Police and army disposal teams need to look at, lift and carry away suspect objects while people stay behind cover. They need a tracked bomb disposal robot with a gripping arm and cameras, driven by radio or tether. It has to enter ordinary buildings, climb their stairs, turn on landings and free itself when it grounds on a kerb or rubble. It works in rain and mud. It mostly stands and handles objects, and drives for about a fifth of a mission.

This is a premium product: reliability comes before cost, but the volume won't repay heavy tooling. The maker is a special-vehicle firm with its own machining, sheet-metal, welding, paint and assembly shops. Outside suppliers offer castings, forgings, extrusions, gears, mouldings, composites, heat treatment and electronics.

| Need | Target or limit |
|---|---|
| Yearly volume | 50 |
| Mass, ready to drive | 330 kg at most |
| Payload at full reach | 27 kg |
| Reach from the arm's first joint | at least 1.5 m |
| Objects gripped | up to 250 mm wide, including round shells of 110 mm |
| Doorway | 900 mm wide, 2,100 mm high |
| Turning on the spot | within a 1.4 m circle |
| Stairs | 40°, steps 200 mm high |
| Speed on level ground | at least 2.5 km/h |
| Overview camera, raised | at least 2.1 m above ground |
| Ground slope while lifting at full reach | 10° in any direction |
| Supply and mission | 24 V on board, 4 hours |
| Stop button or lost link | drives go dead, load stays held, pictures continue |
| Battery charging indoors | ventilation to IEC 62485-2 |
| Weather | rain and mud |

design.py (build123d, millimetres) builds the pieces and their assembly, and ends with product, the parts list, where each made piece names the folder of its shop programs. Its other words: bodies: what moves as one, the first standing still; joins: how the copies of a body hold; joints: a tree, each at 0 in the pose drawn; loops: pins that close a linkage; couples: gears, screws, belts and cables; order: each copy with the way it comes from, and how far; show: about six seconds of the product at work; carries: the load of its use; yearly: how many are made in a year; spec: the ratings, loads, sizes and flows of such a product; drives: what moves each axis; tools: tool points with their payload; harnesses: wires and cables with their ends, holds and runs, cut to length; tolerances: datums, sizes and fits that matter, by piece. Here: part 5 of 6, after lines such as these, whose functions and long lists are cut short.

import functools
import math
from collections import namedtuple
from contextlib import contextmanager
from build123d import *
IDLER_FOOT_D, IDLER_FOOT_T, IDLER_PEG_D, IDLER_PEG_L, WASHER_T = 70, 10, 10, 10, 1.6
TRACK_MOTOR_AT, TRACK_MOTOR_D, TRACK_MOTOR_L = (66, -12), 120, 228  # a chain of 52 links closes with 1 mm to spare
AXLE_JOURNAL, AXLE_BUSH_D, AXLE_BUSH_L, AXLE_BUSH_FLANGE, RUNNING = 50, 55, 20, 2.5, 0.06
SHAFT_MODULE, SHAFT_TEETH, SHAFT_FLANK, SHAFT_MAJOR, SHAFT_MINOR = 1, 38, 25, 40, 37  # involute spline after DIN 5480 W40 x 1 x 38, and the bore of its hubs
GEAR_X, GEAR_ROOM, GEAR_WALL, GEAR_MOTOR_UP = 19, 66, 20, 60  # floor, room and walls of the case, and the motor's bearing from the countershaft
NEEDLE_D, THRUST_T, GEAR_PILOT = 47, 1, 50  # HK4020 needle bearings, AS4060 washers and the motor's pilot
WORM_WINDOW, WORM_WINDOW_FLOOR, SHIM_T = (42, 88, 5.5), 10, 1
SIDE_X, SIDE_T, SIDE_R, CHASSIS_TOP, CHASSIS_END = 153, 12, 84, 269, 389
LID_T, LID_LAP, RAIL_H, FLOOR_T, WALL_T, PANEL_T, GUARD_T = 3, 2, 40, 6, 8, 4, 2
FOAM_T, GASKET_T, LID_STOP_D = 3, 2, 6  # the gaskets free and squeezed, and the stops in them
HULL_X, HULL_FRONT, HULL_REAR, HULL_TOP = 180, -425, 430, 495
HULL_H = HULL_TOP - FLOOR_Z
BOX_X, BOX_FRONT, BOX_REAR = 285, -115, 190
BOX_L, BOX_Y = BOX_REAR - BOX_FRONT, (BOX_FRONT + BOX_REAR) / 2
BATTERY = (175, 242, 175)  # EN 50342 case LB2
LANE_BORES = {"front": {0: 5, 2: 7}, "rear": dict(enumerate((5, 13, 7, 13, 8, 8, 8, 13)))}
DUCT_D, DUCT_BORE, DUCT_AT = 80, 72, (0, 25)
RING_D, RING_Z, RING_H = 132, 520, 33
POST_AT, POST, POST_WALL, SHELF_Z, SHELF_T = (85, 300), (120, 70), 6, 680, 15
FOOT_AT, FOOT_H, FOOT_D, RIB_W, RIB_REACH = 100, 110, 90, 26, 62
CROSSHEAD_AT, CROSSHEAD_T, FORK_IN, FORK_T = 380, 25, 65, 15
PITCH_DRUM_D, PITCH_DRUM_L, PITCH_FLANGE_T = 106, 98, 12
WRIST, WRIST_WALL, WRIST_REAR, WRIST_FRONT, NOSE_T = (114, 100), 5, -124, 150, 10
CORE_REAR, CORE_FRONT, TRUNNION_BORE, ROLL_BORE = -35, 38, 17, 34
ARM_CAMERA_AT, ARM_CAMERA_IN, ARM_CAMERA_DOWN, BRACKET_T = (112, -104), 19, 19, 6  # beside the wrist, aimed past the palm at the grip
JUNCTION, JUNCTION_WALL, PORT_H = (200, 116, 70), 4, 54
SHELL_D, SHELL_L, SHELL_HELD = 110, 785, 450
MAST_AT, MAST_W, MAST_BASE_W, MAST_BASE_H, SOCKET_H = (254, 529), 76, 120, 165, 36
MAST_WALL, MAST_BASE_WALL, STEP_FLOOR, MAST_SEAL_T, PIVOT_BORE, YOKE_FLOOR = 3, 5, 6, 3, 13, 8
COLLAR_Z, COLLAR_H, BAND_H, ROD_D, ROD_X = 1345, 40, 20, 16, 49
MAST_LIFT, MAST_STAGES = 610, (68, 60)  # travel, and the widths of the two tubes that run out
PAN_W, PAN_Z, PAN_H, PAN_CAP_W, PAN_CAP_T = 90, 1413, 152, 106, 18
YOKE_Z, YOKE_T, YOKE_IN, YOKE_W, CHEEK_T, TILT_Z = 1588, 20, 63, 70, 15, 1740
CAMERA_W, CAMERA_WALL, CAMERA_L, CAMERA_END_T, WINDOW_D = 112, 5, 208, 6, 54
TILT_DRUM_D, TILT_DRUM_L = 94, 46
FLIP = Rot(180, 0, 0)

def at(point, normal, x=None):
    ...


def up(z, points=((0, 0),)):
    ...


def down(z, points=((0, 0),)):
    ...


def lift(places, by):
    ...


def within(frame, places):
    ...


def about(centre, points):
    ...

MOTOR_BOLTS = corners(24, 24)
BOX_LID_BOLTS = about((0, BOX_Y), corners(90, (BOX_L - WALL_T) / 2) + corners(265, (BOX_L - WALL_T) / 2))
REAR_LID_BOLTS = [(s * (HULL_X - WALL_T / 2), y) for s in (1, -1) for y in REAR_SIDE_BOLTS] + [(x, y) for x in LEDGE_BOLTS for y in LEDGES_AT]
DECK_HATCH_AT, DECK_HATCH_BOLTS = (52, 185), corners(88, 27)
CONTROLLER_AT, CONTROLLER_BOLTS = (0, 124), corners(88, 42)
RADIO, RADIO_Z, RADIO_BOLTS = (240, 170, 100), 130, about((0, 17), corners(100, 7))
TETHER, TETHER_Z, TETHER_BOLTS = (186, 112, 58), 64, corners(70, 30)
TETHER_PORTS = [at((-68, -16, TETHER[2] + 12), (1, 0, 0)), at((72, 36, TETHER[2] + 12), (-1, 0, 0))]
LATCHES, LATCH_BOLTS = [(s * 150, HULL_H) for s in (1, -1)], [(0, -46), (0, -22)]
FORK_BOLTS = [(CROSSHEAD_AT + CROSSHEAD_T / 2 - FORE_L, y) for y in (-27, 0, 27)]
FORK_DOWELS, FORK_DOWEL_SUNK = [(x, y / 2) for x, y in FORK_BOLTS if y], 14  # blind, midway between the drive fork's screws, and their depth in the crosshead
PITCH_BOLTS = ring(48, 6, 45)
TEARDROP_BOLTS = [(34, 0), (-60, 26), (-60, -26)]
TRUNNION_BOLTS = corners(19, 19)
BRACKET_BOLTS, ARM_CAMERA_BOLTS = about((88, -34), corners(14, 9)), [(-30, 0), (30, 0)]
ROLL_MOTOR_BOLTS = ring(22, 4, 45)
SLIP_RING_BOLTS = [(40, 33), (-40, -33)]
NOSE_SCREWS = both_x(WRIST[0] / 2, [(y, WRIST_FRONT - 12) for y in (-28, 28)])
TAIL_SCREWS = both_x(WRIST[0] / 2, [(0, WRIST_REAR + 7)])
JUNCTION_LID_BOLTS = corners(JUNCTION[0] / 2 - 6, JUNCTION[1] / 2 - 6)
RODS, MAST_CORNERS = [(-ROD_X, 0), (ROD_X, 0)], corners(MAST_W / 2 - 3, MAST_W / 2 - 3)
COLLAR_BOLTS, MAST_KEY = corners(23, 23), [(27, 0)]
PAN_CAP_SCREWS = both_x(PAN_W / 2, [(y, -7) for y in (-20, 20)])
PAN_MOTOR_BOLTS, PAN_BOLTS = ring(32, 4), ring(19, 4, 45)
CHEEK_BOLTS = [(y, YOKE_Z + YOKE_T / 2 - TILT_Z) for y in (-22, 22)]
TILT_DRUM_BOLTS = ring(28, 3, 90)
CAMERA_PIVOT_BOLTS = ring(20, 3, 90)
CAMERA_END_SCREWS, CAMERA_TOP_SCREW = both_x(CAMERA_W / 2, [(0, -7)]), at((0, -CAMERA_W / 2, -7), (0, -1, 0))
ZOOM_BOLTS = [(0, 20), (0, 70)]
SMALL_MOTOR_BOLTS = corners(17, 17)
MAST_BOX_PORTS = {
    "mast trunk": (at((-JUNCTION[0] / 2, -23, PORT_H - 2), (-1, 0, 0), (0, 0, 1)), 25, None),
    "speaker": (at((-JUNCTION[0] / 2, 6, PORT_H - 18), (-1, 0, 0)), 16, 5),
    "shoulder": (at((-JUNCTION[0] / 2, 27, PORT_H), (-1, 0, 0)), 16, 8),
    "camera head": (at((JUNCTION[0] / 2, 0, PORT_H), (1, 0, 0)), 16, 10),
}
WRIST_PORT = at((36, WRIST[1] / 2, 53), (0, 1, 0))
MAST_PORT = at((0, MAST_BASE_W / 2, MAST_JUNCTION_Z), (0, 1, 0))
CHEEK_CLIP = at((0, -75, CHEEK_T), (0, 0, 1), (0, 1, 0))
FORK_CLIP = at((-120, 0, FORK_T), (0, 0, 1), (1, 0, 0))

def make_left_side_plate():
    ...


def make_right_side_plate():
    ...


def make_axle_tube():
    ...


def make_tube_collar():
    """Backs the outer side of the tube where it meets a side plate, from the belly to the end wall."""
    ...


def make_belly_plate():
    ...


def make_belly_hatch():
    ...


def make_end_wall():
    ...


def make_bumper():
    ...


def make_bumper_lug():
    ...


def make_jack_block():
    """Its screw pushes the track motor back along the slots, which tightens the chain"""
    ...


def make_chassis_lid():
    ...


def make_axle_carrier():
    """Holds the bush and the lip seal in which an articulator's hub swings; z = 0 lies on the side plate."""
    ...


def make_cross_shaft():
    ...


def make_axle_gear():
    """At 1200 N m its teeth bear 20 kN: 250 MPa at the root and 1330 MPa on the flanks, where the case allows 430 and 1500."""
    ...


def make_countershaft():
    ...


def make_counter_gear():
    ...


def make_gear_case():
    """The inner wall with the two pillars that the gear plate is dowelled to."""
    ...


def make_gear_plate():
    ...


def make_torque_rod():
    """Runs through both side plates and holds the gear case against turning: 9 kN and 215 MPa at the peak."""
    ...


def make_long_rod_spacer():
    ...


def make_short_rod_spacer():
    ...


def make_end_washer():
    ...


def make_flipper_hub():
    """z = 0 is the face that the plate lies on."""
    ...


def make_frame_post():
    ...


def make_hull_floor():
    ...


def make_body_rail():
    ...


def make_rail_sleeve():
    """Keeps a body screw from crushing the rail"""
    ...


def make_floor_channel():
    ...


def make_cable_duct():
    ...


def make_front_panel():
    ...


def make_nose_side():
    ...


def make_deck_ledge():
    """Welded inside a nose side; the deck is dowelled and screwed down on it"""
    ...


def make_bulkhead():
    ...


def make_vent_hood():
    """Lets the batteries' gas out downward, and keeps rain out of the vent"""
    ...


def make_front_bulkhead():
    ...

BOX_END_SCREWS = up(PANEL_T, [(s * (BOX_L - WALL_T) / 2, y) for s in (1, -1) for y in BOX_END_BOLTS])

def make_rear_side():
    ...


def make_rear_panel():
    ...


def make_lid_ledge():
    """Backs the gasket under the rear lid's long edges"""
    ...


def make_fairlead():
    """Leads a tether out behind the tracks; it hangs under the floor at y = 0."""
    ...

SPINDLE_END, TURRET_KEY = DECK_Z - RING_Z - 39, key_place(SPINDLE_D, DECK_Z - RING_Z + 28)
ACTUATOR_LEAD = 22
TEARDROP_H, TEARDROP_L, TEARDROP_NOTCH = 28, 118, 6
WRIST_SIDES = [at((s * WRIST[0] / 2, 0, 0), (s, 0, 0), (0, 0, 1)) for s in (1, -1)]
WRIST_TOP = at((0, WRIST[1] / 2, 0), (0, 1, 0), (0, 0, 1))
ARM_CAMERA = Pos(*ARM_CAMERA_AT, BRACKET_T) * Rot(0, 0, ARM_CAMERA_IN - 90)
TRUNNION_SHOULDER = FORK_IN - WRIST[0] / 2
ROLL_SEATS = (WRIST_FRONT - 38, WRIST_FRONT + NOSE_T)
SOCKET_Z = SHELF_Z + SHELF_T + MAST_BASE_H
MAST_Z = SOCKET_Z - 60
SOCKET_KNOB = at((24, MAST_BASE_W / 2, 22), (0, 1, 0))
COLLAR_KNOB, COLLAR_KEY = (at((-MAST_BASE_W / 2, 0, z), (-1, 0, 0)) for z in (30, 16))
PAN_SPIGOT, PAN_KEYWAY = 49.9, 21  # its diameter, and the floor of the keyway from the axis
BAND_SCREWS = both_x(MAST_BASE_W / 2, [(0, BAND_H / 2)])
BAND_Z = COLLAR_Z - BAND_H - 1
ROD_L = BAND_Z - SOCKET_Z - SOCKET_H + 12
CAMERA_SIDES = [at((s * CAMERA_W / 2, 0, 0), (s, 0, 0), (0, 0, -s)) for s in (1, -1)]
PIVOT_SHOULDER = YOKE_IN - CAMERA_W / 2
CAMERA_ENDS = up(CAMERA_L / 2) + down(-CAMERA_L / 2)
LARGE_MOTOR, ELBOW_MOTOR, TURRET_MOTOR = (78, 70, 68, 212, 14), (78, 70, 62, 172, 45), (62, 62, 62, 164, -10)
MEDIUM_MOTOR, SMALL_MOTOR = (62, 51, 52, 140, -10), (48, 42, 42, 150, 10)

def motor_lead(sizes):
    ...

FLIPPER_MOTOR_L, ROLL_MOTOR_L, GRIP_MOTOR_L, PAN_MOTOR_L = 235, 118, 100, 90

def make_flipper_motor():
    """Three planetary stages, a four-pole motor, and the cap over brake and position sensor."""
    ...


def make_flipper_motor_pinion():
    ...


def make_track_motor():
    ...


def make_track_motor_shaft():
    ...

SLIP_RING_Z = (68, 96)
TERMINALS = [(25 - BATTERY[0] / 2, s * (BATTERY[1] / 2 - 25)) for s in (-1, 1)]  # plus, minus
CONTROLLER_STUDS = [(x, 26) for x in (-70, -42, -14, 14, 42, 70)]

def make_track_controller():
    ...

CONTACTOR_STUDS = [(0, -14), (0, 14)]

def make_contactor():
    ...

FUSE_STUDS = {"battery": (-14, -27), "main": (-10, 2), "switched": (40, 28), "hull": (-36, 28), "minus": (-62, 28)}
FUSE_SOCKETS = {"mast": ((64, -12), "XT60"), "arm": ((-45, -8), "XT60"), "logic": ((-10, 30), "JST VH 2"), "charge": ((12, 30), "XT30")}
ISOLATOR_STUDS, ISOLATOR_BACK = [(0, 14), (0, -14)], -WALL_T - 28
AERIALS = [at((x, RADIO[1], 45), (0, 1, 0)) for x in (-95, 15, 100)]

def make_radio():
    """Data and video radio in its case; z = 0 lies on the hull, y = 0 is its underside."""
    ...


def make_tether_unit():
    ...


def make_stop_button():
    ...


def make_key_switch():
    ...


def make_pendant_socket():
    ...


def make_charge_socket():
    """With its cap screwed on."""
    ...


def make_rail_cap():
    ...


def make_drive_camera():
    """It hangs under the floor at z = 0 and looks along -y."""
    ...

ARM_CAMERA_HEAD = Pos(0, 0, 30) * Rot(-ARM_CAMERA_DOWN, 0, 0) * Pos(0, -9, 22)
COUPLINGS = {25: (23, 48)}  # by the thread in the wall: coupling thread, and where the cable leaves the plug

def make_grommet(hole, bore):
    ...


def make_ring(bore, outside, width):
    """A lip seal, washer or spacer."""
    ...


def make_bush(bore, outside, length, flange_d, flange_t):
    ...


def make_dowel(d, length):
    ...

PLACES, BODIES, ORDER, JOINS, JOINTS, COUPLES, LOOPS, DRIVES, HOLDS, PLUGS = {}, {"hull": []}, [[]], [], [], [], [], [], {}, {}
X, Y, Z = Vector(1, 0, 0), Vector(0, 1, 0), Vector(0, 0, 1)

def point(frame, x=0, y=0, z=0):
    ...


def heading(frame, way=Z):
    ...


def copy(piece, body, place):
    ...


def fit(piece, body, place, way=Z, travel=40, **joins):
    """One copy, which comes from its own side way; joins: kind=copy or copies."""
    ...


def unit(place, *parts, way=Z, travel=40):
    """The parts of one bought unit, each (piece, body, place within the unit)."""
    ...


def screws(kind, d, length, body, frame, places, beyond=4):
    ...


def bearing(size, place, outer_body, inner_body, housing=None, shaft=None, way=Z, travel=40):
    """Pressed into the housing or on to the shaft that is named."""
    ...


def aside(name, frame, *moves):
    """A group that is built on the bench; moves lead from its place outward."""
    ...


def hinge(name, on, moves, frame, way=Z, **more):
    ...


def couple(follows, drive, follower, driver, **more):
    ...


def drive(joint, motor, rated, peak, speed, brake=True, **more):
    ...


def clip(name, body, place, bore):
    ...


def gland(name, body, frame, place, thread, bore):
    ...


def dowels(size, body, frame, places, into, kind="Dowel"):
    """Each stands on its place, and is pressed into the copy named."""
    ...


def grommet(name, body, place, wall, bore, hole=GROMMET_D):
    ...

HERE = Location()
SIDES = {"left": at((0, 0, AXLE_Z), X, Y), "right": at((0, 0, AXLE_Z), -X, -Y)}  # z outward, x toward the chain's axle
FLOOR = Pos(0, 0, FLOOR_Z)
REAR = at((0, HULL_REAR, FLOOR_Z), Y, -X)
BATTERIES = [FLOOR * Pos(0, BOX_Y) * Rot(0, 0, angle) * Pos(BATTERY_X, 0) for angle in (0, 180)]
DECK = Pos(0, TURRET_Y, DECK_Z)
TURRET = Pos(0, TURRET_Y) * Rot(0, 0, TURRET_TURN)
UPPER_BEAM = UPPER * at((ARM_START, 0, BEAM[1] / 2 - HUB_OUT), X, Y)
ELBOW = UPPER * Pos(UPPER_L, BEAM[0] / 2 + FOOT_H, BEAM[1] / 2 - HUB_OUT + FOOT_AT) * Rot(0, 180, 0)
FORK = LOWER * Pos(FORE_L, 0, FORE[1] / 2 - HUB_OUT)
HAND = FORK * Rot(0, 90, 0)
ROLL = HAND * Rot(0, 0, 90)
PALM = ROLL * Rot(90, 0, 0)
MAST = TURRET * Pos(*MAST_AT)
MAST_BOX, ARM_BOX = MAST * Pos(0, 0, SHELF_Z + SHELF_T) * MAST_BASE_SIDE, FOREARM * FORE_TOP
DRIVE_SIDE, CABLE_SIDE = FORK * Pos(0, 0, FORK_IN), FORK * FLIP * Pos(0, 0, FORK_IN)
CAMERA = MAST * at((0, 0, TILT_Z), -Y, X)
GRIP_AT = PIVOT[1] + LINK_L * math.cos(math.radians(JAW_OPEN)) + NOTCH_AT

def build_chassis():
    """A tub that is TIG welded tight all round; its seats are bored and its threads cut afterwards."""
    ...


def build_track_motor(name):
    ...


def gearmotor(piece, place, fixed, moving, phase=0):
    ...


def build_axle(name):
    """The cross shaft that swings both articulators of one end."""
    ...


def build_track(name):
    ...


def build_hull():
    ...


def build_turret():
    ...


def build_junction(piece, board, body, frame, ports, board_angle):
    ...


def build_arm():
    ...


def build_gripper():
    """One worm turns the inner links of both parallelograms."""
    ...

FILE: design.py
def build_wrist():
    hinge("wrist pitch", "slide", "wrist", FORK, range=[-90, 90], after={"elbow": 45})  # it points straight down once the forearm is off the shoulder
    hinge("wrist roll", "wrist", "hand", HAND * Pos(0, 0, WRIST_FRONT))

    def fork(piece, side):
        with aside(piece.lower(), side, Z * 45):
            bearing(6005, side, "slide", "wrist", housing=fit(piece, "slide", side), way=-Z)
        screws("Countersunk", 8, 30, "slide", side, up(FORK_T, FORK_BOLTS))

    fork("Cable fork", CABLE_SIDE)  # its screws are tightened once the drive fork is on, so that it settles in line
    with aside("wrist", FORK, Z * 30):
        fit("Wrist box", "wrist", HAND)
        with aside("roll drive", HAND, Z * -170):
            fit("Wrist core", "wrist", HAND)
            drive("wrist roll", gearmotor("Roll motor", HAND * Pos(0, 0, CORE_FRONT - 10) * FLIP, "wrist", "hand", 90), 35, 50, 45)  # 0.16 N m x 400 x 0.55
            screws("Countersunk", 5, 20, "wrist", HAND, up(CORE_FRONT, ROLL_MOTOR_BOLTS))
        hollow, solid = within(HAND, WRIST_SIDES)
        with aside("cable trunnion", hollow, Z * 20):
            grommet("core", "wrist", hollow * Pos(0, 0, -4) * FLIP, fit("Cable trunnion", "wrist", hollow), 6, TRUNNION_BORE)
        fit("Drive trunnion", "wrist", solid)
        for side in (hollow, solid):
            screws("Countersunk", 8, 25, "wrist", side, up(TRUNNION_SHOULDER - SHIM_T, TRUNNION_BOLTS))
            fit("Shim 25x35", "wrist", side * Pos(0, 0, TRUNNION_SHOULDER - SHIM_T))  # chosen to suit the width of the tube
        with aside("gripper", HAND, Z * 150):
            build_gripper()
            with aside("wrist nose", HAND, Z * -160):
                nose = fit("Wrist nose", "wrist", HAND)
                for face in within(HAND, up(ROLL_SEATS[1] - 14) + down(ROLL_SEATS[0] + 12)):
                    bearing(6910, face, "wrist", "hand", housing=nose)
            fit("Lock nut", "hand", HAND * Pos(0, 0, ROLL_SEATS[0]) * FLIP, Z, 110)
            rotor = unit(HAND, ("Slip ring", "wrist", HERE), ("Slip ring rotor", "hand", HERE), way=-Z, travel=110)[1]
            JOINS.append([rotor, "Roll spindle-1", "glue"])  # retaining compound
            screws("Cap", 4, 25, "wrist", HAND, down(SLIP_RING_Z[1] - 4, SLIP_RING_BOLTS))
        fit("Wrist tail", "wrist", HAND, -Z)
        screws("Countersunk", 5, 16, "wrist", HAND, NOSE_SCREWS + TAIL_SCREWS)
    dowels("8x24", "slide", DRIVE_SIDE, up(-FORK_DOWEL_SUNK, FORK_DOWELS), "Crosshead-1", "Spring pin")
    fork("Drive fork", DRIVE_SIDE)
    outer = DRIVE_SIDE * Pos(0, 0, FORK_T)
    _, output, shaft = unit(outer, ("Pitch reducer", "slide", HERE), ("Pitch reducer output", "wrist", HERE), ("Pitch reducer input", "pitch input", HERE))
    fit("Pitch drum", "slide", outer * Pos(0, 0, PITCH_FLANGE_T), Z, 130)
    screws("Cap", 5, 120, "slide", outer, up(PITCH_FLANGE_T + PITCH_DRUM_L, PITCH_BOLTS))
    motor = gearmotor("Pitch motor", outer * Pos(0, 0, PITCH_FLANGE_T + PITCH_DRUM_L) * Rot(0, 0, 90), "slide", "pitch input", -90)
    screws("Cap", 6, 60, "slide", outer, up(PITCH_FLANGE_T + PITCH_DRUM_L + MEDIUM_MOTOR[1], MOTOR_BOLTS))
    hinge("pitch input", "slide", "pitch input", outer * Pos(0, 0, 60))
    couple("pitch input", "wrist pitch", shaft, output, ratio=-160, unit=True)
    drive("wrist pitch", motor, 140, 229, 15)  # the gear's limits; the motor gives 0.25 N m x 1200 x 0.6. That holds 31 kg level; 45 kg hangs within 45 degrees of plumb
    top = HAND * WRIST_TOP
    fit("Camera bracket", "wrist", top)
    screws("Button", 4, 12, "wrist", top, up(BRACKET_T, BRACKET_BOLTS))
    fit("Arm camera", "wrist", top * ARM_CAMERA)
    screws("Button", 4, 10, "wrist", top * ARM_CAMERA, up(4, ARM_CAMERA_BOLTS))
    gland("wrist top", "wrist", HAND, WRIST_PORT, 16, 4)
    clip("fork", "slide", DRIVE_SIDE * FORK_CLIP, 5)
    fit("Teardrop cover", "slide", CABLE_SIDE * Pos(0, 0, FORK_T))
    screws("Cap", 4, 30, "slide", CABLE_SIDE, up(FORK_T + TEARDROP_H - 8, TEARDROP_BOLTS))
    fit("Blanking plug", "slide", CABLE_SIDE * Pos(0, 0, FORK_T + TEARDROP_H))


def build_camera_head():
    cap, yoke = MAST * Pos(0, 0, PAN_Z + PAN_H), MAST * Pos(0, 0, YOKE_Z)
    hinge("camera pan", "mast head", "yoke", yoke, range=[-180, 180])
    hinge("camera tilt", "yoke", "camera", CAMERA, -X, range=[-90, 90])
    foot = fit("Pan foot", "mast head", MAST * Pos(0, 0, PAN_Z))
    fit("Pan housing", "mast head", cap, weld=foot)
    fit("Docking plug", "mast head", MAST * Pos(0, 0, COLLAR_Z + COLLAR_H - 32) * FLIP, travel=10)
    grommet("neck", "mast head", MAST * Pos(0, 0, PAN_Z - 12), foot, 7)
    with aside("pan drive", HERE, Z * 120):
        fit("Pan cap", "mast head", cap)
        drive("camera pan", unit(cap * Pos(0, 0, -14) * FLIP, ("Pan motor", "mast head", HERE), ("Pan motor output", "yoke", HERE)), 5, 8, 30, brake=False)
        screws("Cap", 4, 30, "mast head", cap, up(PAN_CAP_T - 9, PAN_MOTOR_BOLTS))
    screws("Button", 4, 10, "mast head", cap, PAN_CAP_SCREWS)
    base = fit("Yoke base", "yoke", yoke)
    grommet("yoke", "yoke", yoke * Pos(0, 0, YOKE_FLOOR), base, 5)
    screws("Cap", 4, 20, "yoke", yoke, up(YOKE_T - 7, PAN_BOLTS))
    cheeks = within(CAMERA, lift(CAMERA_SIDES, PIVOT_SHOULDER))
    with aside("camera", HERE, Z * 30):
        fit("Camera box", "camera", CAMERA)
        fit("Zoom camera", "camera", CAMERA, Z, 130)
        screws("Countersunk", 4, 12, "camera", CAMERA, [at((x, -CAMERA_W / 2, z), -Y) for x, z in ZOOM_BOLTS])
        front, back = within(CAMERA, CAMERA_ENDS)
        with aside("camera front", front, Z * 30):
            fit("Window", "camera", front, -Z, glue=fit("Camera front", "camera", front))  # bedded in silicone
        fit("Camera back", "camera", back)
        for end in (front, back):
            screws("Countersunk", 4, 12, "camera", end, CAMERA_END_SCREWS)
        screws("Button", 4, 10, "camera", back, [CAMERA_TOP_SCREW])
        hollow, solid = within(CAMERA, CAMERA_SIDES)
        with aside("tilt pivot", hollow, Z * 20):
            grommet("pivot", "camera", hollow * Pos(0, 0, -4) * FLIP, fit("Tilt pivot", "camera", hollow), 3, PIVOT_BORE)  # keeps rain out of the camera box
        fit("Tilt shaft", "camera", solid)
        for piece, side, cheek in zip(("Tilt pivot", "Tilt shaft"), (hollow, solid), cheeks):
            screws("Countersunk", 4, 10, "camera", side, up(PIVOT_SHOULDER - 2, CAMERA_PIVOT_BOLTS))
            fit("Shim 20x28", "camera", side * Pos(0, 0, PIVOT_SHOULDER - SHIM_T), Z, 90)  # chosen to suit the width of the tube
            with aside(f"cheek on the {piece.lower()}", cheek, Z * 90):
                bearing(6004, cheek, "yoke", "camera", housing=fit("Yoke cheek", "yoke", cheek), shaft=f"{piece}-1", way=-Z)
                if piece == "Tilt shaft":
                    fit("Tilt drum", "yoke", cheek * Pos(0, 0, CHEEK_T))
                    screws("Countersunk", 4, 25, "yoke", cheek, down(0, TILT_DRUM_BOLTS))
    for cheek in cheeks:
        screws("Countersunk", 6, 25, "yoke", cheek, up(CHEEK_T, CHEEK_BOLTS))
    clip("cheek", "yoke", cheeks[0] * CHEEK_CLIP, 4)
    place = cheeks[1] * Pos(0, 0, CHEEK_T + TILT_DRUM_L) * Rot(0, 0, -90)
    drive("camera tilt", gearmotor("Tilt motor", place, "yoke", "camera", 90), 5, 8, 30, brake=False)
    screws("Cap", 4, 50, "yoke", place, up(SMALL_MOTOR[1], SMALL_MOTOR_BOLTS))


def build_mast():
    """Column and camera head each come off by one knob; a key sets each one's heading, and a docking plug carries the wires across."""
    foot, socket, band, collar = (MAST * Pos(0, 0, z) for z in (MAST_Z, SOCKET_Z, BAND_Z, COLLAR_Z))
    fit("Docking plug", "turret", foot, Z, 110)
    dowels("8x24", "turret", foot, up(-STEP_FLOOR, MAST_KEY), "Mast step-1")
    fit("Mast seal", "turret", socket * Pos(0, 0, SOCKET_H), travel=10, glue="Mast socket-1")
    with aside("mast", HERE, Z * 110):
        outer, middle, inner = unit(foot, ("Mast column", "turret", HERE), ("Mast column middle", "mast stage", HERE), ("Mast column inner", "mast head", HERE))
        with aside("mast stays", HERE, Z * 470):
            head = fit("Mast band", "turret", band)
            rods = [fit("Mast rod", "turret", place, -Z, weld=head) for place in within(band, up(-ROD_L, RODS))]
            for rod, spot, z in zip(rods, RODS, (50 - ROD_L, -30)):
                fit("Rod buffer", "turret", band * Pos(*spot, z), -Z, ROD_L + z + 25, press=rod)
        screws("Set", 8, 20, "turret", band, lift(BAND_SCREWS, 20 - (MAST_BASE_W - MAST_W) / 2))
        fit("Mast collar", "mast head", collar)
        screws("Cap", 5, 40, "mast head", collar, up(COLLAR_H - 10, COLLAR_BOLTS))
        screws("Set", 8, 20, "mast head", collar, lift([COLLAR_KEY], PAN_KEYWAY + 20.5 - MAST_BASE_W / 2), 22)
    fit("Knob", "turret", socket * SOCKET_KNOB * Pos(0, 0, (MAST_W - MAST_BASE_W) / 2))
    for name, on, moves in (("mast lift", "turret", "mast stage"), ("mast top", "mast stage", "mast head")):
        JOINTS.append({"name": name, "type": "slide", "on": on, "moves": moves, "at": point(band), "axis": [0, 0, 1], "range": [0, MAST_LIFT / 2]})
    couple("mast top", "mast lift", inner, middle, ratio=1, unit=True)
    drive("mast lift", [outer, middle], 500, 750, 15, brake=False)  # both stages run together, so the head rises twice as far with half the force: 250 N against its 90
    with aside("camera head", HERE, Z * 60):
        build_camera_head()
    fit("Knob", "mast head", collar * COLLAR_KNOB * Pos(0, 0, PAN_KEYWAY - MAST_BASE_W / 2), Z, 45)
    gland("mast base", "turret", MAST * Pos(0, 0, SHELF_Z + SHELF_T), MAST_PORT, 16, 10)


def close_up():
    lid = Pos(0, 0, HULL_TOP + GASKET_T)
    fit("Deck hatch", "hull", DECK * Pos(*DECK_HATCH_AT), Z, 85)
    screws("Button", 4, 12, "hull", DECK, up(LID_T, about(DECK_HATCH_AT, DECK_HATCH_BOLTS)), 75)
    for s in (1, -1):
        place = FLOOR * at((s * (BOX_X - PANEL_T), BOX_Y, 0), X * s, Y * s)
        fit("Box end", "hull", place)
        screws("Countersunk", 4, 12, "hull", place, BOX_END_SCREWS)
    fit("Lid gasket", "hull", Pos(0, 0, HULL_TOP), Z, 20)
    stops = [copy("Lid stop", "hull", place) for place in up(HULL_TOP, BOX_LID_BOLTS + REAR_LID_BOLTS)]
    ORDER[-1].append({"put": stops, "from": [0, 0, 1], "travel": 5})
    with aside("battery lid", HERE, Z * 30, X * -600):
        cover = fit("Battery lid", "hull", lid * Pos(0, BOX_Y) * Rot(90, 0, 0))
        for place in BATTERIES:
            fit("Battery pad", "hull", place * Pos(0, 0, HULL_H + GASKET_T), -Z, glue=cover)
    fit("Rear lid", "hull", lid, Z, 20)
    screws("Button", 4, 12, "hull", lid, up(LID_T, BOX_LID_BOLTS + REAR_LID_BOLTS))
    for place in within(REAR, up(0, LATCHES)):
        fit("Lid latch", "hull", place, Z, 15)
        screws("Button", 4, 8, "hull", place, up(2, LATCH_BOLTS))
    for body, box in (("turret", MAST_BOX), ("forearm", ARM_BOX)):
        fit("Junction gasket", body, box * Pos(0, 0, JUNCTION[2] - GASKET_T), travel=10)
        fit("Junction lid", body, box * Pos(0, 0, JUNCTION[2]), travel=10)
        screws("Button", 4, 10, body, box, up(JUNCTION[2] + LID_T, JUNCTION_LID_BOLTS))
    for piece, socket in zip(("Video aerial", "Data aerial", "Audio aerial"), AERIALS):
        fit(piece, "hull", REAR * Pos(0, RADIO_Z) * socket)
    fit("Shell", "shell", PALM * Pos(0, GRIP_AT, -SHELL_HELD), -Z, 400)
    JOINTS.append({"name": "shell", "type": "slide", "on": "hand", "moves": "shell", "at": point(PALM, 0, GRIP_AT), "axis": heading(PALM, -Z), "range": [0, 400], "loose": True})


build_chassis()
for side_name in SIDES:
    build_axle(side_name)
for side_name in SIDES:
    build_track_motor(side_name)
build_hull()
build_turret()
for side_name in SIDES:
    build_track(side_name)
build_junction("Mast box", "Mast driver board", "turret", MAST_BOX, MAST_BOX_PORTS, 0)
build_arm()
build_wrist()
build_mast()
for bay in BATTERIES:
    fit("Battery", "hull", bay, X, 190)
close_up()


# ---------------------------------------------------------------- wiring
# Battery, 24 V 60 Ah: two 12 V blocks in series, through the main switch to the fuse block.
#   200 A way, through the contactor: track controller, which feeds both track motors (75 A each) and frees their brakes.
#   Behind the contactor, a way for each driver board: hull 60 A (47 drawn), mast 20 A (16), arm 15 A (14). The arm rests while the tracks pull hard.
#   3 A way, through the key switch: radio and tether (0.75 A), and the control board, which makes +12V (2 A, 1.4 A drawn) for cameras, speaker and the boards' own +5V.
#   10 A way: the charge socket on the rear panel.
# The stop button and the link's watchdog lie in series with the line RUN. Without it the track controller and every bridge switch off, all brakes close
# and the contactor opens, whatever the processors do; cameras and radio stay on. With RUN back, the track controller precharges the rail before the contactor closes.
# Each camera's video runs in 75 ohm coax. Its screen, VIDEO_RTN, is grounded at the camera only, so no motor current flows in it, and the control board takes the difference.
# A gland closes on one round jacket or hose; where loose wires pass one, they are blocked round in glue-lined shrink sleeve
# Each motor's harness also carries its brake and its position sensor, where it has them. The boards' firmware is left out

# The four channels of each driver board: what it drives, the motor's rated amps, the shunt in milliohms (the bridge chops at 60 mV, which is the drive's peak), and the fuse
Channel = namedtuple("Channel", "axis amps shunt fuse")
CHANNELS = {
    "Driver board": [Channel("turret", 7.5, 5, 10), Channel("elbow", 7.5, 5, 10), Channel("front articulators", 15, 3.5, 20), Channel("rear articulators", 15, 3.5, 20)],
    "Mast driver board": [Channel("mast lift", 1.6, 25, 2), Channel("shoulder", 12.5, 4, 15), Channel("camera pan", 0.6, 62, 1), Channel("camera tilt", 0.6, 62, 1)],
    "Arm driver board": [Channel("wrist pitch", 4, 12, 5), Channel("wrist roll", 2.5, 16, 3), Channel("grip", 1.5, 30, 2), Channel("extension", 4, 11, 5)],
}
BRAKE_AMPS, TRACK_AMPS, LOGIC_AMPS, CHARGE_AMPS = 0.4, 75, 2, 8
BRAKED = {drive["joint"] for drive in DRIVES if drive["brake"]}
HULL_AMPS, MAST_AMPS, ARM_AMPS = (round(sum(channel.amps + BRAKE_AMPS * (channel.axis in BRAKED) for channel in board), 1) for board in CHANNELS.values())
HARNESSES = []
BUS = ["+12V", "GND", "CANH", "CANL", "AUDIO", "RUN", "VIDEO", "VIDEO_RTN"]
CAMERA_NETS, SPEAKER_NETS, CAN_NETS = ["+12V", "GND", "VIDEO", "VIDEO_RTN"], ["+12V", "GND", "AUDIO"], ["GND", "CANH", "CANL"]
ZOOM_NETS, TRACK_NETS, PANEL_NETS = [*CAMERA_NETS, "ZOOM_TX", "ZOOM_RX"], [*CAN_NETS, "RUN"], ["VBAT", "+24V", "+24V", "STOP"]
COLOURS = {"+12V": "orange", "+5V": "pink", "GND": "black", "CANH": "yellow", "CANL": "green", "AUDIO": "violet", "RUN": "red", "ZOOM_TX": "blue", "ZOOM_RX": "grey"}
CORES = {"AWG24": 0.25, "AWG22": 0.34, "AWG20": 0.5, "AWG18": 1}
CORE_D, JACKET_T, SCREEN_T = {0.25: 1.5, 0.34: 1.7, 0.5: 1.9, 1: 2.45}, 0.6, 0.25
COAX_D, MICRO_COAX_D = 1.8, 0.8  # the finer one where a short length twists
CONTROL, HULL_BOARD, MAST_BOARD, ARM_BOARD = (f"{board}-1" for board in ("Control board", *CHANNELS))
LIDS_OFF, NOSE_OPEN, TURRET_ON_BENCH = "Battery-2", "Tie mount-1", "Lock nut-1"


def harness(name, runs, wires, after=LIDS_OFF, **nodes):
    """nodes: its ends, and the holds that only it uses."""
    stops = [stop for run in runs for stop in (run["via"] if isinstance(run, dict) else run) if isinstance(stop, str)]
    nodes = {stop: nodes.get(stop) or HOLDS[stop] for stop in stops}
    ends, holds = ({key: node for key, node in nodes.items() if ("along" in node) == is_hold} for is_hold in (False, True))
    HARNESSES.append({"name": name, "after": after, "ends": ends, "holds": holds, "runs": runs,
                      "wires": [wire for wire in wires if isinstance(wire, list)], "cables": [wire for wire in wires if isinstance(wire, dict)]})


def cable(kind, d, wires, marks):
    """The same connections as cores of one cable."""
    cores = [[net, first.split(".")[1], second.split(".")[1], mark, amps] for (net, first, second, _, amps), mark in zip(wires, marks)]
    return [{"kind": kind, "d": d, "from": wires[0][1].split(".")[0], "to": wires[0][2].split(".")[0], "cores": cores}]


def jacketed(wires, kind="robot cable"):
    """A round cable, whose name and diameter follow from its cores."""
    sections = [CORES[wire[3].split()[0]] for wire in wires]
    across = sorted(CORE_D[mm2] for mm2 in sections)
    d = max(1.2 * math.hypot(*across), sum(across[-2:])) + 2 * (JACKET_T + SCREEN_T * ("screened" in kind))
    name = "+".join(f"{sections.count(mm2)}x{mm2}" for mm2 in sorted(set(sections), reverse=True))
    return cable(f"{name} {kind}", round(d, 1), wires, [f"{wire[3].split()[-1]} {mm2} mm2" for wire, mm2 in zip(wires, sections)])


def with_coax(wires, lay=list, d=COAX_D):
    """The video line and its return become a coax; lay makes up the other wires."""
    video = [wire for wire in wires if "VIDEO" in wire[0]]
    return lay([wire for wire in wires if wire not in video]) + cable("miniature 75 ohm robot coax", d, video, ("white", "screen"))


def covered(cover, *via):
    return {"via": list(via), "cover": cover}


def plug(board, ref):
    return {"board": board, "ref": ref, "fitted_in_place": True, "keyed": "numbered sleeve"}


def terminal(on, by, place, **more):
    return {"on": on, "by": by, "at": point(place), "out": heading(place), "row": heading(place, X), **more}


def lead(piece, place, k=0):
    """The wires that a bought unit comes with."""
    return terminal(f"{piece}-{k + 1}", "lead", PLACES[piece][k] * place)


def round_plug(name, pins):
    socket, drawn, place, thread = PLUGS[name]
    coupling, end = COUPLINGS[thread]
    return terminal(socket, f"M{coupling} {pins}", place * Pos(0, 0, end), drawn=drawn, after=drawn, fitted_in_place=True, keyed="coded insert")


def socket_back(name):
    socket, _, place, _ = PLUGS[name]
    return terminal(socket, "lead", place * Pos(0, 0, -6) * FLIP)


def fuse_socket(way):
    spot, by = FUSE_SOCKETS[way]
    return terminal("Fuse block-1", by, PLACES["Fuse block"][0] * Pos(*spot, 22), keyed="numbered sleeve")


def inner_plug(piece, by, place):
    """On a unit that a housing then closes over."""
    return terminal(f"{piece}-1", by, PLACES[piece][0] * place, fitted_in_place=True, after=f"{piece}-1")


def behind(piece):
    """The screw terminals of a unit on the rear panel."""
    return terminal(f"{piece}-1", "screw", PLACES[piece][0] * Pos(0, 0, -WALL_T - 30) * FLIP)


def lug(piece, stud, z, out, k=0):
    """A tubular copper lug; with an M6 eye they are sold up to 50 mm2."""
    return {"on": f"{piece}-{k + 1}", "by": "ring M6", "mm2": 50, "at": point(PLACES[piece][k], *stud, z), "out": heading(HERE, out.normalized()), "row": [0, 0, 1]}


def lane(k):
    """Its grommets in the bulkheads."""
    return {end: HOLDS.get((end, k)) for end in LANE_BORES}


def in_duct(angle, bundle):
    spot = about(DUCT_AT, [polar((DUCT_BORE - bundle - 1) / 2, angle)])[0]
    return {"by": "tape", "on": "Cable duct-1", "at": point(FLOOR, *spot, -FLOOR_T - RAIL_H / 2), "along": [0, 0, 1]}


def signals(nets, a, b, size="AWG24 silicone"):
    return [[net, f"{a}.{pin}", f"{b}.{pin}", f"{size} {COLOURS.get(net, 'white')}", 1 if net in ("+24V", *BUS[:2]) else 0.05] for pin, net in enumerate(nets, 1)]


def bus_from(camera):
    """The control board knows each video pair by its camera."""
    return [f"{camera}_{net}>{net}" if "VIDEO" in net else net for net in BUS]


def link_nets(link):
    return ["+24V", "GND", f"{link}_TX", f"{link}_RX", f"{link}_VIDEO"]


def power(a, b, amps):
    return [["GND", f"{a}.1", f"{b}.1", "AWG14 silicone black", amps], ["+24V", f"{a}.2", f"{b}.2", "AWG14 silicone red", amps]]


def motor_wires(axis, a, b, size, pairs=1, sensor=True, thin="AWG24 silicone"):
    """From that axis's channel of a driver board; large motors take two pairs of its contacts."""
    n, amps = next((n, channel.amps) for board in CHANNELS.values() for n, channel in enumerate(board, 1) if channel.axis == axis)
    heavy = [(f"M{n}A", 1, "red"), (f"M{n}B", 4, "blue"), (f"M{n}A", 5, "red"), (f"M{n}B", 8, "blue")][: 2 * pairs]
    light = [(f"BRAKE{n}", 2, "brown")] * (axis in BRAKED) + [("GND", 6, "black")] * (axis in BRAKED or sensor) + [("+5V", 3, "pink"), (f"POT{n}", 7, "white")] * sensor
    wires = [(*wire, size, amps / pairs) for wire in heavy] + [(*wire, thin, BRAKE_AMPS if wire[1] in (2, 6) else 0.01) for wire in light]
    return [[net, f"{a}.{pin}", f"{b}.{k}", f"{gauge} {colour}", load] for k, (net, pin, colour, gauge, load) in enumerate(wires, 1)]


def parted(socket, plug_end, *groups):
    """Groups of wires that cross one connector, pin after pin: those up to its socket, and those on from its plug."""
    before, behind, used = [], [], 0
    for wires in groups:
        before.append([[net, a, f"{socket}.{pin}", *rest] for pin, (net, a, b, *rest) in enumerate(wires, used + 1)])
        behind.append([[net.split(">")[-1], f"{plug_end}.{pin}", b, *rest] for pin, (net, a, b, *rest) in enumerate(wires, used + 1)])
        used += len(wires)
    return before, behind


def trunk(supply, bus, motor=()):
    return [*supply, *with_coax(bus, lambda rest: jacketed(rest, "screened robot cable")), *motor]

def wire_supply():
    post = lambda k, pole, out: lug("Battery", TERMINALS[pole], BATTERY[2] - 19, out, k)
    switch = lambda k: {**lug("Main switch", ISOLATOR_STUDS[k], ISOLATOR_BACK, X), "row": [0, 1, 0]}
    fuse = lambda way, out: lug("Fuse block", FUSE_STUDS[way], 28, out)
    contactor = lambda k, out, stacked=0: lug("Contactor", CONTACTOR_STUDS[k], 58 + 3 * stacked, out)
    controller = lambda k, out, stacked=0: lug("Track controller", CONTROLLER_STUDS[k], 34 + 3 * stacked, out)
    socket = lambda x, by: terminal("Track controller-1", by, FLOOR * Pos(*CONTROLLER_AT) * Pos(x, -38, 24), keyed="numbered sleeve")
    stud = lambda ref, out: {"board": HULL_BOARD, "ref": ref, "by": "ring M5", "out": heading(HERE, out.normalized()), "row": [0, 0, 1]}
    for name, net, colour, a, b, way in (
        ("Battery link", "MID", "blue", post(0, 1, -X), post(1, 0, X), [250]),
        ("Battery plus", "CELLS", "red", post(0, 0, -X), switch(0), [185]),
        ("Main switch", "BAT", "red", switch(1), fuse("battery", X), [210, [10, -76, 445], [42, -82, 400]]),
        ("Battery minus", "GND", "black", post(1, 1, X + 0.6 * Y), controller(0, -Y), [270, [-85, -20, 455], [-78, 50, 375]]),
        ("Main fuse", "FUSED", "red", fuse("main", X), contactor(0, -Y), [106]),
    ):
        harness(name, [["a", *way, "b"]], [[net, "a.1", "b.1", f"50 mm2 silicone {colour}", 2 * TRACK_AMPS + HULL_AMPS + LOGIC_AMPS]], a=a, b=b)
    harness("Track supply", [["a", 96, "b"]], [["SWITCHED", "a.1", "b.1", "50 mm2 silicone red", 2 * TRACK_AMPS]], a=contactor(1, Y), b=controller(5, -Y))
    harness("Drive fuses", [["a", 125, [97, 15, 385], [85, -28, 355], "b"]], [["SWITCHED", "a.1", "b.1", "16 mm2 silicone red", HULL_AMPS + MAST_AMPS + ARM_AMPS]], a=contactor(1, X - Y, 1), b=fuse("switched", X))
    harness("Drive return", [["a", 180, [-92, 60, 355], "b"]], [["GND", "a.1", "b.1", "10 mm2 silicone black", MAST_AMPS + ARM_AMPS + LOGIC_AMPS]], a=fuse("minus", 2 * Y - X), b=controller(0, -X - Y, 1))
    harness("Hull supply", [["fuse", 235, [-55, 30, 385], [-60, 110, 405], "rear"], ["minus", 150, [-45, 110, 375], [-55, 130, 404], "rear"], ["rear", 96, "in"], ["rear", 120, "out"]],
            [["+24V", "fuse.1", "in.1", "10 mm2 silicone red", HULL_AMPS], ["GND", "minus.1", "out.1", "10 mm2 silicone black", HULL_AMPS]],
            fuse=fuse("hull", 2 * Y - X), minus=controller(0, X - 2 * Y, 2), **{"in": stud("J1", -3 * X - Y), "out": stud("J2", Y - 3 * X)}, **lane(1))
    harness("Logic supply", [["fuse", 325, [15, -10, 425], [75, 110, 420], "rear"], ["charge", 300, [30, -10, 415], [82, 110, 412], "rear"], ["coil", 155, [85, 100, 385], "rear"], ["can", 135, "rear"],
                             ["rear", 175, "supply"], ["rear", 175, "relay"], ["rear", 180, "bus"], ["rear", 340, "charger"]],
            [*jacketed([["VBAT", "fuse.1", "supply.1", "AWG18 red", LOGIC_AMPS], ["GND", "fuse.2", "supply.2", "AWG18 black", LOGIC_AMPS]], "cable"),
             ["CHARGE", "charger.2", "charge.2", "AWG16 silicone red", CHARGE_AMPS], ["GND", "charger.1", "charge.1", "AWG16 silicone black", CHARGE_AMPS],
             *jacketed(signals(["RUN", "COIL_LOW"], "relay", "coil"), "cable"), *jacketed(signals(TRACK_NETS, "bus", "can"), "screened cable")],
            fuse=fuse_socket("logic"), charge=fuse_socket("charge"), charger=behind("Charge socket"), coil=lead("Contactor", at((0, 27, 40), Y)), can=socket(52, "JST XH 4"),
            supply=plug(CONTROL, "J1"), relay=plug(CONTROL, "J3"), bus=plug(CONTROL, "J4"), **lane(7))
    for k, (name, s) in enumerate(zip(SIDES, (-1, 1))):
        harness(f"{name.title()} track motor", [covered("sleeve", "motor", 150, "duct"), ["duct", 170, "a"], ["duct", 170, "b"], ["duct", 120, "brake"]],
                [["A", "a.1", "motor.1", "16 mm2 silicone red", TRACK_AMPS], ["B", "b.1", "motor.2", "16 mm2 silicone blue", TRACK_AMPS], ["BRAKE", "brake.1", "motor.3", "AWG22 silicone brown", 1], ["GND", "brake.2", "motor.4", "AWG22 silicone black", 1]],
                motor=terminal(f"Track motor-{k + 1}", "lead", SIDES[name] * Pos(*TRACK_MOTOR_AT) * at((0, TRACK_MOTOR_D / 2 - 10, SIDE_X - TRACK_MOTOR_L + 20), Y)),
                duct=in_duct(-90 + 55 * s, 17), a=controller(1 + 2 * k, -Y), b=controller(2 + 2 * k, -Y), brake=socket(28 * s, "JST XH 2"))


def wire_hull():
    for k, (end, n, angle, length) in enumerate((("front", 3, 125, 275), ("rear", 4, 55, 195))):
        harness(f"{end.title()} articulator motor", [["motor", length, "duct", 210, "rear", 150, "board"]], jacketed(motor_wires(f"{end} articulators", "board", "motor", "AWG18", 2)),
                motor=lead("Flipper motor", Rot(0, 0, GEAR_MOTOR_UP) * at((40, 0, FLIPPER_MOTOR_L - 17), X), k), duct=in_duct(angle, 9), board=plug(HULL_BOARD, f"J1{n}"), **lane(n + 2))
    _, depth, d, reach, offset = TURRET_MOTOR
    harness("Turret motor", [["motor", 170, *along(DECK, (-70, 110, -40), (-45, 170, -42)), "front", 310, "rear", 145, "board"]], jacketed(motor_wires("turret", "board", "motor", "AWG18")),
            motor=lead("Turret motor", at((reach - 13, offset - d / 2, depth / 2), -Y)), board=plug(HULL_BOARD, "J11"), **lane(2))
    harness("Drive camera", [["camera", 155, "camera floor", 205, "front", 310, "rear", 175, "board"]],
            cable("camera cable, 2x0.25 with a 75 ohm coax", 4.8, signals(CAMERA_NETS, "board", "camera"), ("orange", "black", "white", "screen")), NOSE_OPEN,
            camera=lead("Drive camera", Pos(0, 8)), board=plug(CONTROL, "J7"), **lane(0))
    harness("Key and stop", [["board", 100, "key"], ["board", 130, "stop"]],
            [[net, f"board.{pin}", to, "AWG18 silicone red", LOGIC_AMPS] for pin, (net, to) in enumerate(zip(PANEL_NETS, ("key.1", "key.2", "stop.1", "stop.2")), 1)],
            board=plug(CONTROL, "J2"), key=behind("Key switch"), stop=behind("Stop button"))
    harness("Hand controller socket", [["board", 95, "socket"]], jacketed(signals(["+12V", *CAN_NETS], "board", "socket")), board=plug(CONTROL, "J10"), socket=behind("Pendant socket"))
    for piece, ref, z, length in (("Radio", "J8", RADIO_Z + 18, 165), ("Tether unit", "J9", TETHER_Z + 30, 110)):
        harness(piece, [["board", length, "unit"]], jacketed(signals(link_nets(piece.split()[0].upper()), "board", "unit"), "screened cable"),
                board=plug(CONTROL, ref), unit=terminal(f"{piece}-1", "JST XH 5", REAR * Pos(0, z) * FLIP, keyed="numbered sleeve"))
    for name, x, length, port in zip(("Data mute", "Video mute"), (5, 31), (125, 60), TETHER_PORTS):  # with a tether paid out, they silence the transmitters
        harness(name, [covered("sleeve", "radio", length, "unit")], jacketed(signals(["MUTE", "GND"], "radio", "unit"), "cable"), radio=lead("Radio", at((x, 0, TETHER[2] + 20), -Y)), unit=lead("Tether unit", port))
    harness("Hull bus", [["a", 165, "b"]], trunk([], signals(bus_from("ARM"), "a", "b")), a=plug(CONTROL, "J5"), b=plug(HULL_BOARD, "J4"))


def along(frame, *spots):
    return [point(frame, *spot) for spot in spots]


def wire_turret():
    """Turret, upper arm and forearm are wired on the bench, and part from one another at M23 plugs."""
    spindle = lambda x, y: along(TURRET, (x, y, RING_Z + SPINDLE_END - 5), (x, y, RING_Z + 30))
    in_hull, beyond = parted("socket", "hull", power("feed", "supply", ARM_AMPS), signals(BUS, "link", "bus"), motor_wires("elbow", "channel", "motor", "AWG18 PTFE", thin="AWG24 PTFE"))
    on_turret, beyond = parted("beam", "socket", *beyond)
    on_arm, in_box = parted("box", "socket", *beyond[:2])
    harness("Arm feed", [["link", 95, "rear"], ["channel", 145, "rear"], ["rear", 310, "socket"], ["feed", 100, "socket"]], trunk(*in_hull[:2], jacketed(in_hull[2])),
            feed=fuse_socket("arm"), link=plug(HULL_BOARD, "J5"), channel=plug(HULL_BOARD, "J12"), socket=socket_back("arm plug"), **lane(3))
    harness("Arm trunk", [covered("braid", "hull", 510, [10, -265, 340], *spindle(-5, -5), point(TURRET, 0, -3, 592), "shoulder foot"),
                          covered("conduit 13", "shoulder foot", 550, *along(TURRET, (115, -15, 625), (155, -30, 700), (150, -10, 775), (115, 70, 790), (85, 170, 755)), "beam")],
            trunk(*on_turret), TURRET_ON_BENCH, hull=round_plug("arm plug", 16), beam=round_plug("beam", 16))
    harness("Upper arm", [covered("braid", "socket", 490, *along(UPPER_BEAM, (0, 0, 170), (-10, 0, 430), (25, 0, 484)), point(ELBOW, 0, -100, FOOT_AT + 2), "elbow foot"),
                          covered("sleeve", "elbow foot", 310, *along(ELBOW, (0, -100, 215), (10, -230, 225), (38, -265, 197)), "motor"),
                          covered("conduit 13", "elbow foot", 470, *along(ELBOW, (-5, -88, 225), (0, -50, 280), (50, 30, 290), (130, 95, 235)), "box")],
            trunk(*on_arm, beyond[2]), PLUGS["beam"][0], socket=socket_back("beam"), motor=terminal("Elbow motor-1", "M17 7", PLACES["Elbow motor"][0] * motor_lead(ELBOW_MOTOR), fitted_in_place=True), box=round_plug("arm trunk", 16))
    harness("Arm box inlet", [["socket", 155, "supply"], ["socket", 135, "bus"]], trunk(*in_box), socket=socket_back("arm trunk"), supply=plug(ARM_BOARD, "J1"), bus=plug(ARM_BOARD, "J4"))
    in_hull, on_turret = parted("socket", "hull", power("feed", "supply", MAST_AMPS), signals(bus_from("MAST"), "link", "bus"))
    on_turret, in_box = parted("box", "socket", *on_turret)
    harness("Mast feed", [["link", 180, "rear", 315, "socket"], ["feed", 62, "socket"]], trunk(*in_hull), feed=fuse_socket("mast"), link=plug(CONTROL, "J6"), socket=socket_back("mast plug"), **lane(4))
    harness("Mast trunk", [covered("braid", "hull", 500, [45, -265, 345], *spindle(7, 7), point(TURRET, 0, 28, 580), "table", 280, point(TURRET, 15, 190, 660), "shelf", 145, "box")],
            trunk(*on_turret), TURRET_ON_BENCH, hull=round_plug("mast plug", 16), box=round_plug("mast trunk", 16))
    harness("Mast box inlet", [["socket", 100, "supply"], ["socket", 115, "bus"]], trunk(*in_box), socket=socket_back("mast trunk"), supply=plug(MAST_BOARD, "J1"), bus=plug(MAST_BOARD, "J4"))
    harness("Shoulder motor", [["motor", 225, "shoulder", 112, "board"]], jacketed(motor_wires("shoulder", "board", "motor", "AWG18", 2)),
            motor=lead("Shoulder motor", motor_lead(LARGE_MOTOR)), board=plug(MAST_BOARD, "J12"))
    harness("Speaker", [["unit", 235, "speaker", 210, "board"]], jacketed(signals(SPEAKER_NETS, "board", "unit")), unit=lead("Speaker", at((15, 45, 28), Y)), board=plug(MAST_BOARD, "J7"))


def wire_mast():
    """The column's own coiled cord joins pins 1 to 16 of the two docking plugs."""
    fine, dock = "AWG24 PTFE", lambda k, pins: terminal(f"Docking plug-{k + 1}", f"DF11 2x{pins // 2}", PLACES["Docking plug"][k] * Pos(0, 0, -6) * FLIP, fitted_in_place=True, after=f"Docking plug-{k + 1}")
    pan, tilt, column = (motor_wires(axis, f"{end} channel", end, fine, thin=fine) for axis, end in (("camera pan", "pan"), ("camera tilt", "tilt"), ("mast lift", "lift")))
    below, (pan, tilt, camera, _) = parted("dock", "dock", pan, tilt, signals(ZOOM_NETS, "video", "camera", fine), column)
    harness("Mast foot", [["lift channel", 200, "camera head"], ["pan channel", 120, "camera head"], ["tilt channel", 85, "camera head"], ["video", 100, "camera head"],
                          covered("conduit 7", "camera head", 240, *along(MAST, (-100, 160, 757), (-55, 172, 757), (-5, 130, 757)), "mast base"), ["mast base", 92, "dock"]],
            with_coax(sum(below, [])), **{f"{end} channel": plug(MAST_BOARD, ref) for end, ref in (("lift", "J11"), ("pan", "J13"), ("tilt", "J14"))}, video=plug(MAST_BOARD, "J6"), dock=dock(0, 22))
    harness("Camera head", [["dock", 37, "neck"], ["neck", 70, "pan"], covered("sleeve", "neck", 210, point(MAST, 0, 0, 1460), "yoke"),
                            covered("sleeve", "yoke", 210, *along(MAST, (-25, 0, 1604), (-80, 0, 1602), (-102, 0, 1580), (-128, 0, 1555)), "tilt"),
                            covered("sleeve", "yoke", 165, *along(MAST, (25, 0, 1604), (80, 0, 1602), (95, 0, 1622)), "cheek"),
                            covered("sleeve", "cheek", 130, *along(CAMERA, (104, -25, 0), (82, 0, 0)), "pivot"),
                            covered("sleeve", "pivot", 100, *along(CAMERA, (36, 0, -25), (15, 0, -45)), "camera")],
            with_coax(pan + tilt + camera, d=MICRO_COAX_D), dock=dock(1, 16), pan=inner_plug("Pan motor", "JST XH 5", Pos(0, 24, PAN_MOTOR_L)), tilt=lead("Tilt motor", motor_lead(SMALL_MOTOR)),
            camera=inner_plug("Zoom camera", "JST XH 6", Pos(0, 0, -10) * FLIP))


def wire_forearm():
    harness("Actuator", [["motor", 145, *along(ARM_BOX, (-119, 0, 12), (-152, 4, 30), (-146, 24, 54)), "actuator", 175, "board"]], jacketed(motor_wires("extension", "board", "motor", "AWG20")),
            motor=lead("Actuator", at((23, 0, ACTUATOR_LEAD - 10), X)), board=plug(ARM_BOARD, "J14"))
    harness("Slide", [["channel", 45, "slide"], covered("sleeve", "slide", 335, *along(ARM_BOX, (50, -120, 45), (15, -125, 0), (60, -100, -40)), "fork"),
                      covered("sleeve", "fork", 365, *along(DRIVE_SIDE, (-75, 0, 45), (-68, 10, 110), (-55, 90, 148), (-22, 175, 151)), "motor")],
            motor_wires("wrist pitch", "channel", "motor", "AWG20 silicone"), channel=plug(ARM_BOARD, "J11"), motor=lead("Pitch motor", motor_lead(MEDIUM_MOTOR)))
    in_box, beyond = parted("socket", "box", motor_wires("wrist roll", "roll channel", "roll", "AWG22 silicone", sensor=False, thin="AWG22 PTFE"), motor_wires("grip", "grip channel", "ring", "AWG22 silicone", sensor=False),
                            signals(CAMERA_NETS, "video", "camera"))
    harness("Arm box outlet", [["roll channel", 110, "socket"], ["grip channel", 125, "socket"], ["video", 135, "socket"]], with_coax(sum(in_box, [])),
            **{"roll channel": plug(ARM_BOARD, "J12"), "grip channel": plug(ARM_BOARD, "J13")}, video=plug(ARM_BOARD, "J6"), socket=socket_back("wrist"))
    harness("Wrist", [covered("sleeve", "box", 335, *along(ARM_BOX, (20, 135, 45), (-10, 130, 0), (40, 95, -40)), "notch"),
                      ["notch", 180, *along(CABLE_SIDE, (-60, 0, 26), (-15, 0, 32), (0, 0, 15)), "core"], covered("sleeve", "core", 165, *along(HAND, (38, 0, -20), (38, 0, -85), (20, 0, -112)), "roll"), ["core", 80, point(HAND, 38, 0, 20), "ring"],
                      ["core", 115, *along(HAND, (38, 5, 20), (42, 8, 44), (38, 28, 53)), "wrist top"], covered("shrink", "wrist top", 130, "camera")],
            with_coax(sum(beyond, []), d=MICRO_COAX_D), box=round_plug("wrist", 16), camera=terminal("Arm camera-1", "M8 4", PLACES["Arm camera"][0] * ARM_CAMERA_HEAD * at((-23, -15, 0), -X), fitted_in_place=True),
            notch={"by": "Teardrop cover-1", "at": point(CABLE_SIDE, -TEARDROP_L - 19, 0, FORK_T + TEARDROP_NOTCH / 2), "along": heading(CABLE_SIDE, X)},
            roll=inner_plug("Roll motor", "JST XH 4", Pos(0, 0, ROLL_MOTOR_L)), ring=lead("Slip ring", Pos(37, 0, SLIP_RING_Z[0]) * FLIP))
    harness("Grip motor", [["ring", 45, *along(ROLL, (20, 0, 56), (6, 0, 56)), "motor"]], [["M3A", "ring.1", "motor.1", "AWG24 PTFE red", 1.5], ["M3B", "ring.2", "motor.2", "AWG24 PTFE blue", 1.5]], "Slip ring rotor-1",
            ring=terminal("Slip ring rotor-1", "solder", ROLL * at((27, 0, SLIP_RING_Z[0] - 2), -Z, Y), pitch=4), motor=lead("Grip motor", Pos(0, 0, GRIP_MOTOR_L)))


wire_supply()
wire_hull()
wire_turret()
wire_mast()
wire_forearm()


def copies(name, piece):
    return [place * piece for place in PLACES[name]]


if __name__ == "__main__":
    assembly = Compound(children=[
        *copies("Belly plate", make_belly_plate()),  # Belly plate
        *copies("Axle tube", make_axle_tube()),  # Axle tube
        *copies("Left side plate", make_left_side_plate()),  # Left side plate
        *copies("Right side plate", make_right_side_plate()),  # Right side plate
        *copies("End wall", make_end_wall()),  # End wall
        *copies("Tube collar", make_tube_collar()),  # Tube collar
        *copies("Bumper lug", make_bumper_lug()),  # Bumper lug
        *copies("Bumper", make_bumper()),  # Bumper
        *copies("Frame post", make_frame_post()),  # Frame post
        *copies("Gear case", make_gear_case()),  # Gear case
        *copies("Bush 50x55", make_bush(AXLE_JOURNAL, AXLE_BUSH_D, AXLE_BUSH_L, 65, AXLE_BUSH_FLANGE)),  # Bush 50x55
        *copies("Needle bearing", make_ring(SHAFT_MAJOR + 0.02, NEEDLE_D, GEAR_WALL)),  # Needle bearing
        *copies("Dowel 8x24", make_dowel(8, 24)),  # Dowel 8x24
        *copies("Thrust washer", make_ring(SHAFT_MAJOR + 0.1, 60, THRUST_T)),  # Thrust washer
        *copies("Axle gear", make_axle_gear()),  # Axle gear
        *copies("Countershaft", make_countershaft()),  # Countershaft
        *copies("Gear plate", make_gear_plate()),  # Gear plate
        *copies("Flipper motor", make_flipper_motor()),  # Flipper motor
        *copies("Flipper motor pinion", make_flipper_motor_pinion()),  # Flipper motor pinion
        *copies("Counter gear", make_counter_gear()),  # Counter gear
        *copies("End washer", make_end_washer()),  # End washer
        *copies("Cross shaft", make_cross_shaft()),  # Cross shaft
        *copies("Long rod spacer", make_long_rod_spacer()),  # Long rod spacer
        *copies("Short rod spacer", make_short_rod_spacer()),  # Short rod spacer
        *copies("Torque rod", make_torque_rod()),  # Torque rod
        *copies("Washer 8x40", make_ring(8.4, 40, 2)),  # Washer 8x40
        *copies("Axle carrier", make_axle_carrier()),  # Axle carrier
        *copies("Seal 60x72", make_ring(60, 72, 8)),  # Seal 60x72
        *copies("Flipper hub", make_flipper_hub()),  # Flipper hub
        *copies("Track motor", make_track_motor()),  # Track motor
        *copies("Track motor shaft", make_track_motor_shaft()),  # Track motor shaft
        *copies("Washer 8x16", make_ring(8.4, 16, WASHER_T)),  # Washer 8x16
        *copies("Jack block", make_jack_block()),  # Jack block
        *copies("Belly hatch", make_belly_hatch()),  # Belly hatch
        *copies("Chassis lid", make_chassis_lid()),  # Chassis lid
        *copies("Hull floor", make_hull_floor()),  # Hull floor
        *copies("Cable duct", make_cable_duct()),  # Cable duct
        *copies("Floor channel", make_floor_channel()),  # Floor channel
        *copies("Body rail", make_body_rail()),  # Body rail
        *copies("Rail sleeve", make_rail_sleeve()),  # Rail sleeve
        *copies("Front bulkhead", make_front_bulkhead()),  # Front bulkhead
        *copies("Bulkhead", make_bulkhead()),  # Bulkhead
        *copies("Nose side", make_nose_side()),  # Nose side
        *copies("Deck ledge", make_deck_ledge()),  # Deck ledge
        *copies("Rear side", make_rear_side()),  # Rear side
        *copies("Front panel", make_front_panel()),  # Front panel
        *copies("Rear panel", make_rear_panel()),  # Rear panel
        *copies("Lid ledge", make_lid_ledge()),  # Lid ledge
        *copies("Grommet 20x5", make_grommet(20, 5)),  # Grommet 20x5
        *copies("Grommet 20x7", make_grommet(20, 7)),  # Grommet 20x7
        *copies("Rail cap", make_rail_cap()),  # Rail cap
        *copies("Vent hood", make_vent_hood()),  # Vent hood
        *copies("Drive camera", make_drive_camera()),  # Drive camera
        *copies("Fairlead", make_fairlead()),  # Fairlead
        *copies("Stop button", make_stop_button()),  # Stop button
        *copies("Panel nut", make_ring(22, 30, 6)),  # Panel nut
        *copies("Key switch", make_key_switch()),  # Key switch
        *copies("Pendant socket", make_pendant_socket()),  # Pendant socket
        *copies("Charge socket", make_charge_socket()),  # Charge socket
        *copies("Radio", make_radio()),  # Radio
        *copies("Tether unit", make_tether_unit()),  # Tether unit
        *copies("Track controller", make_track_controller()),  # Track controller
        *copies("Contactor", make_contactor()),  # Contactor
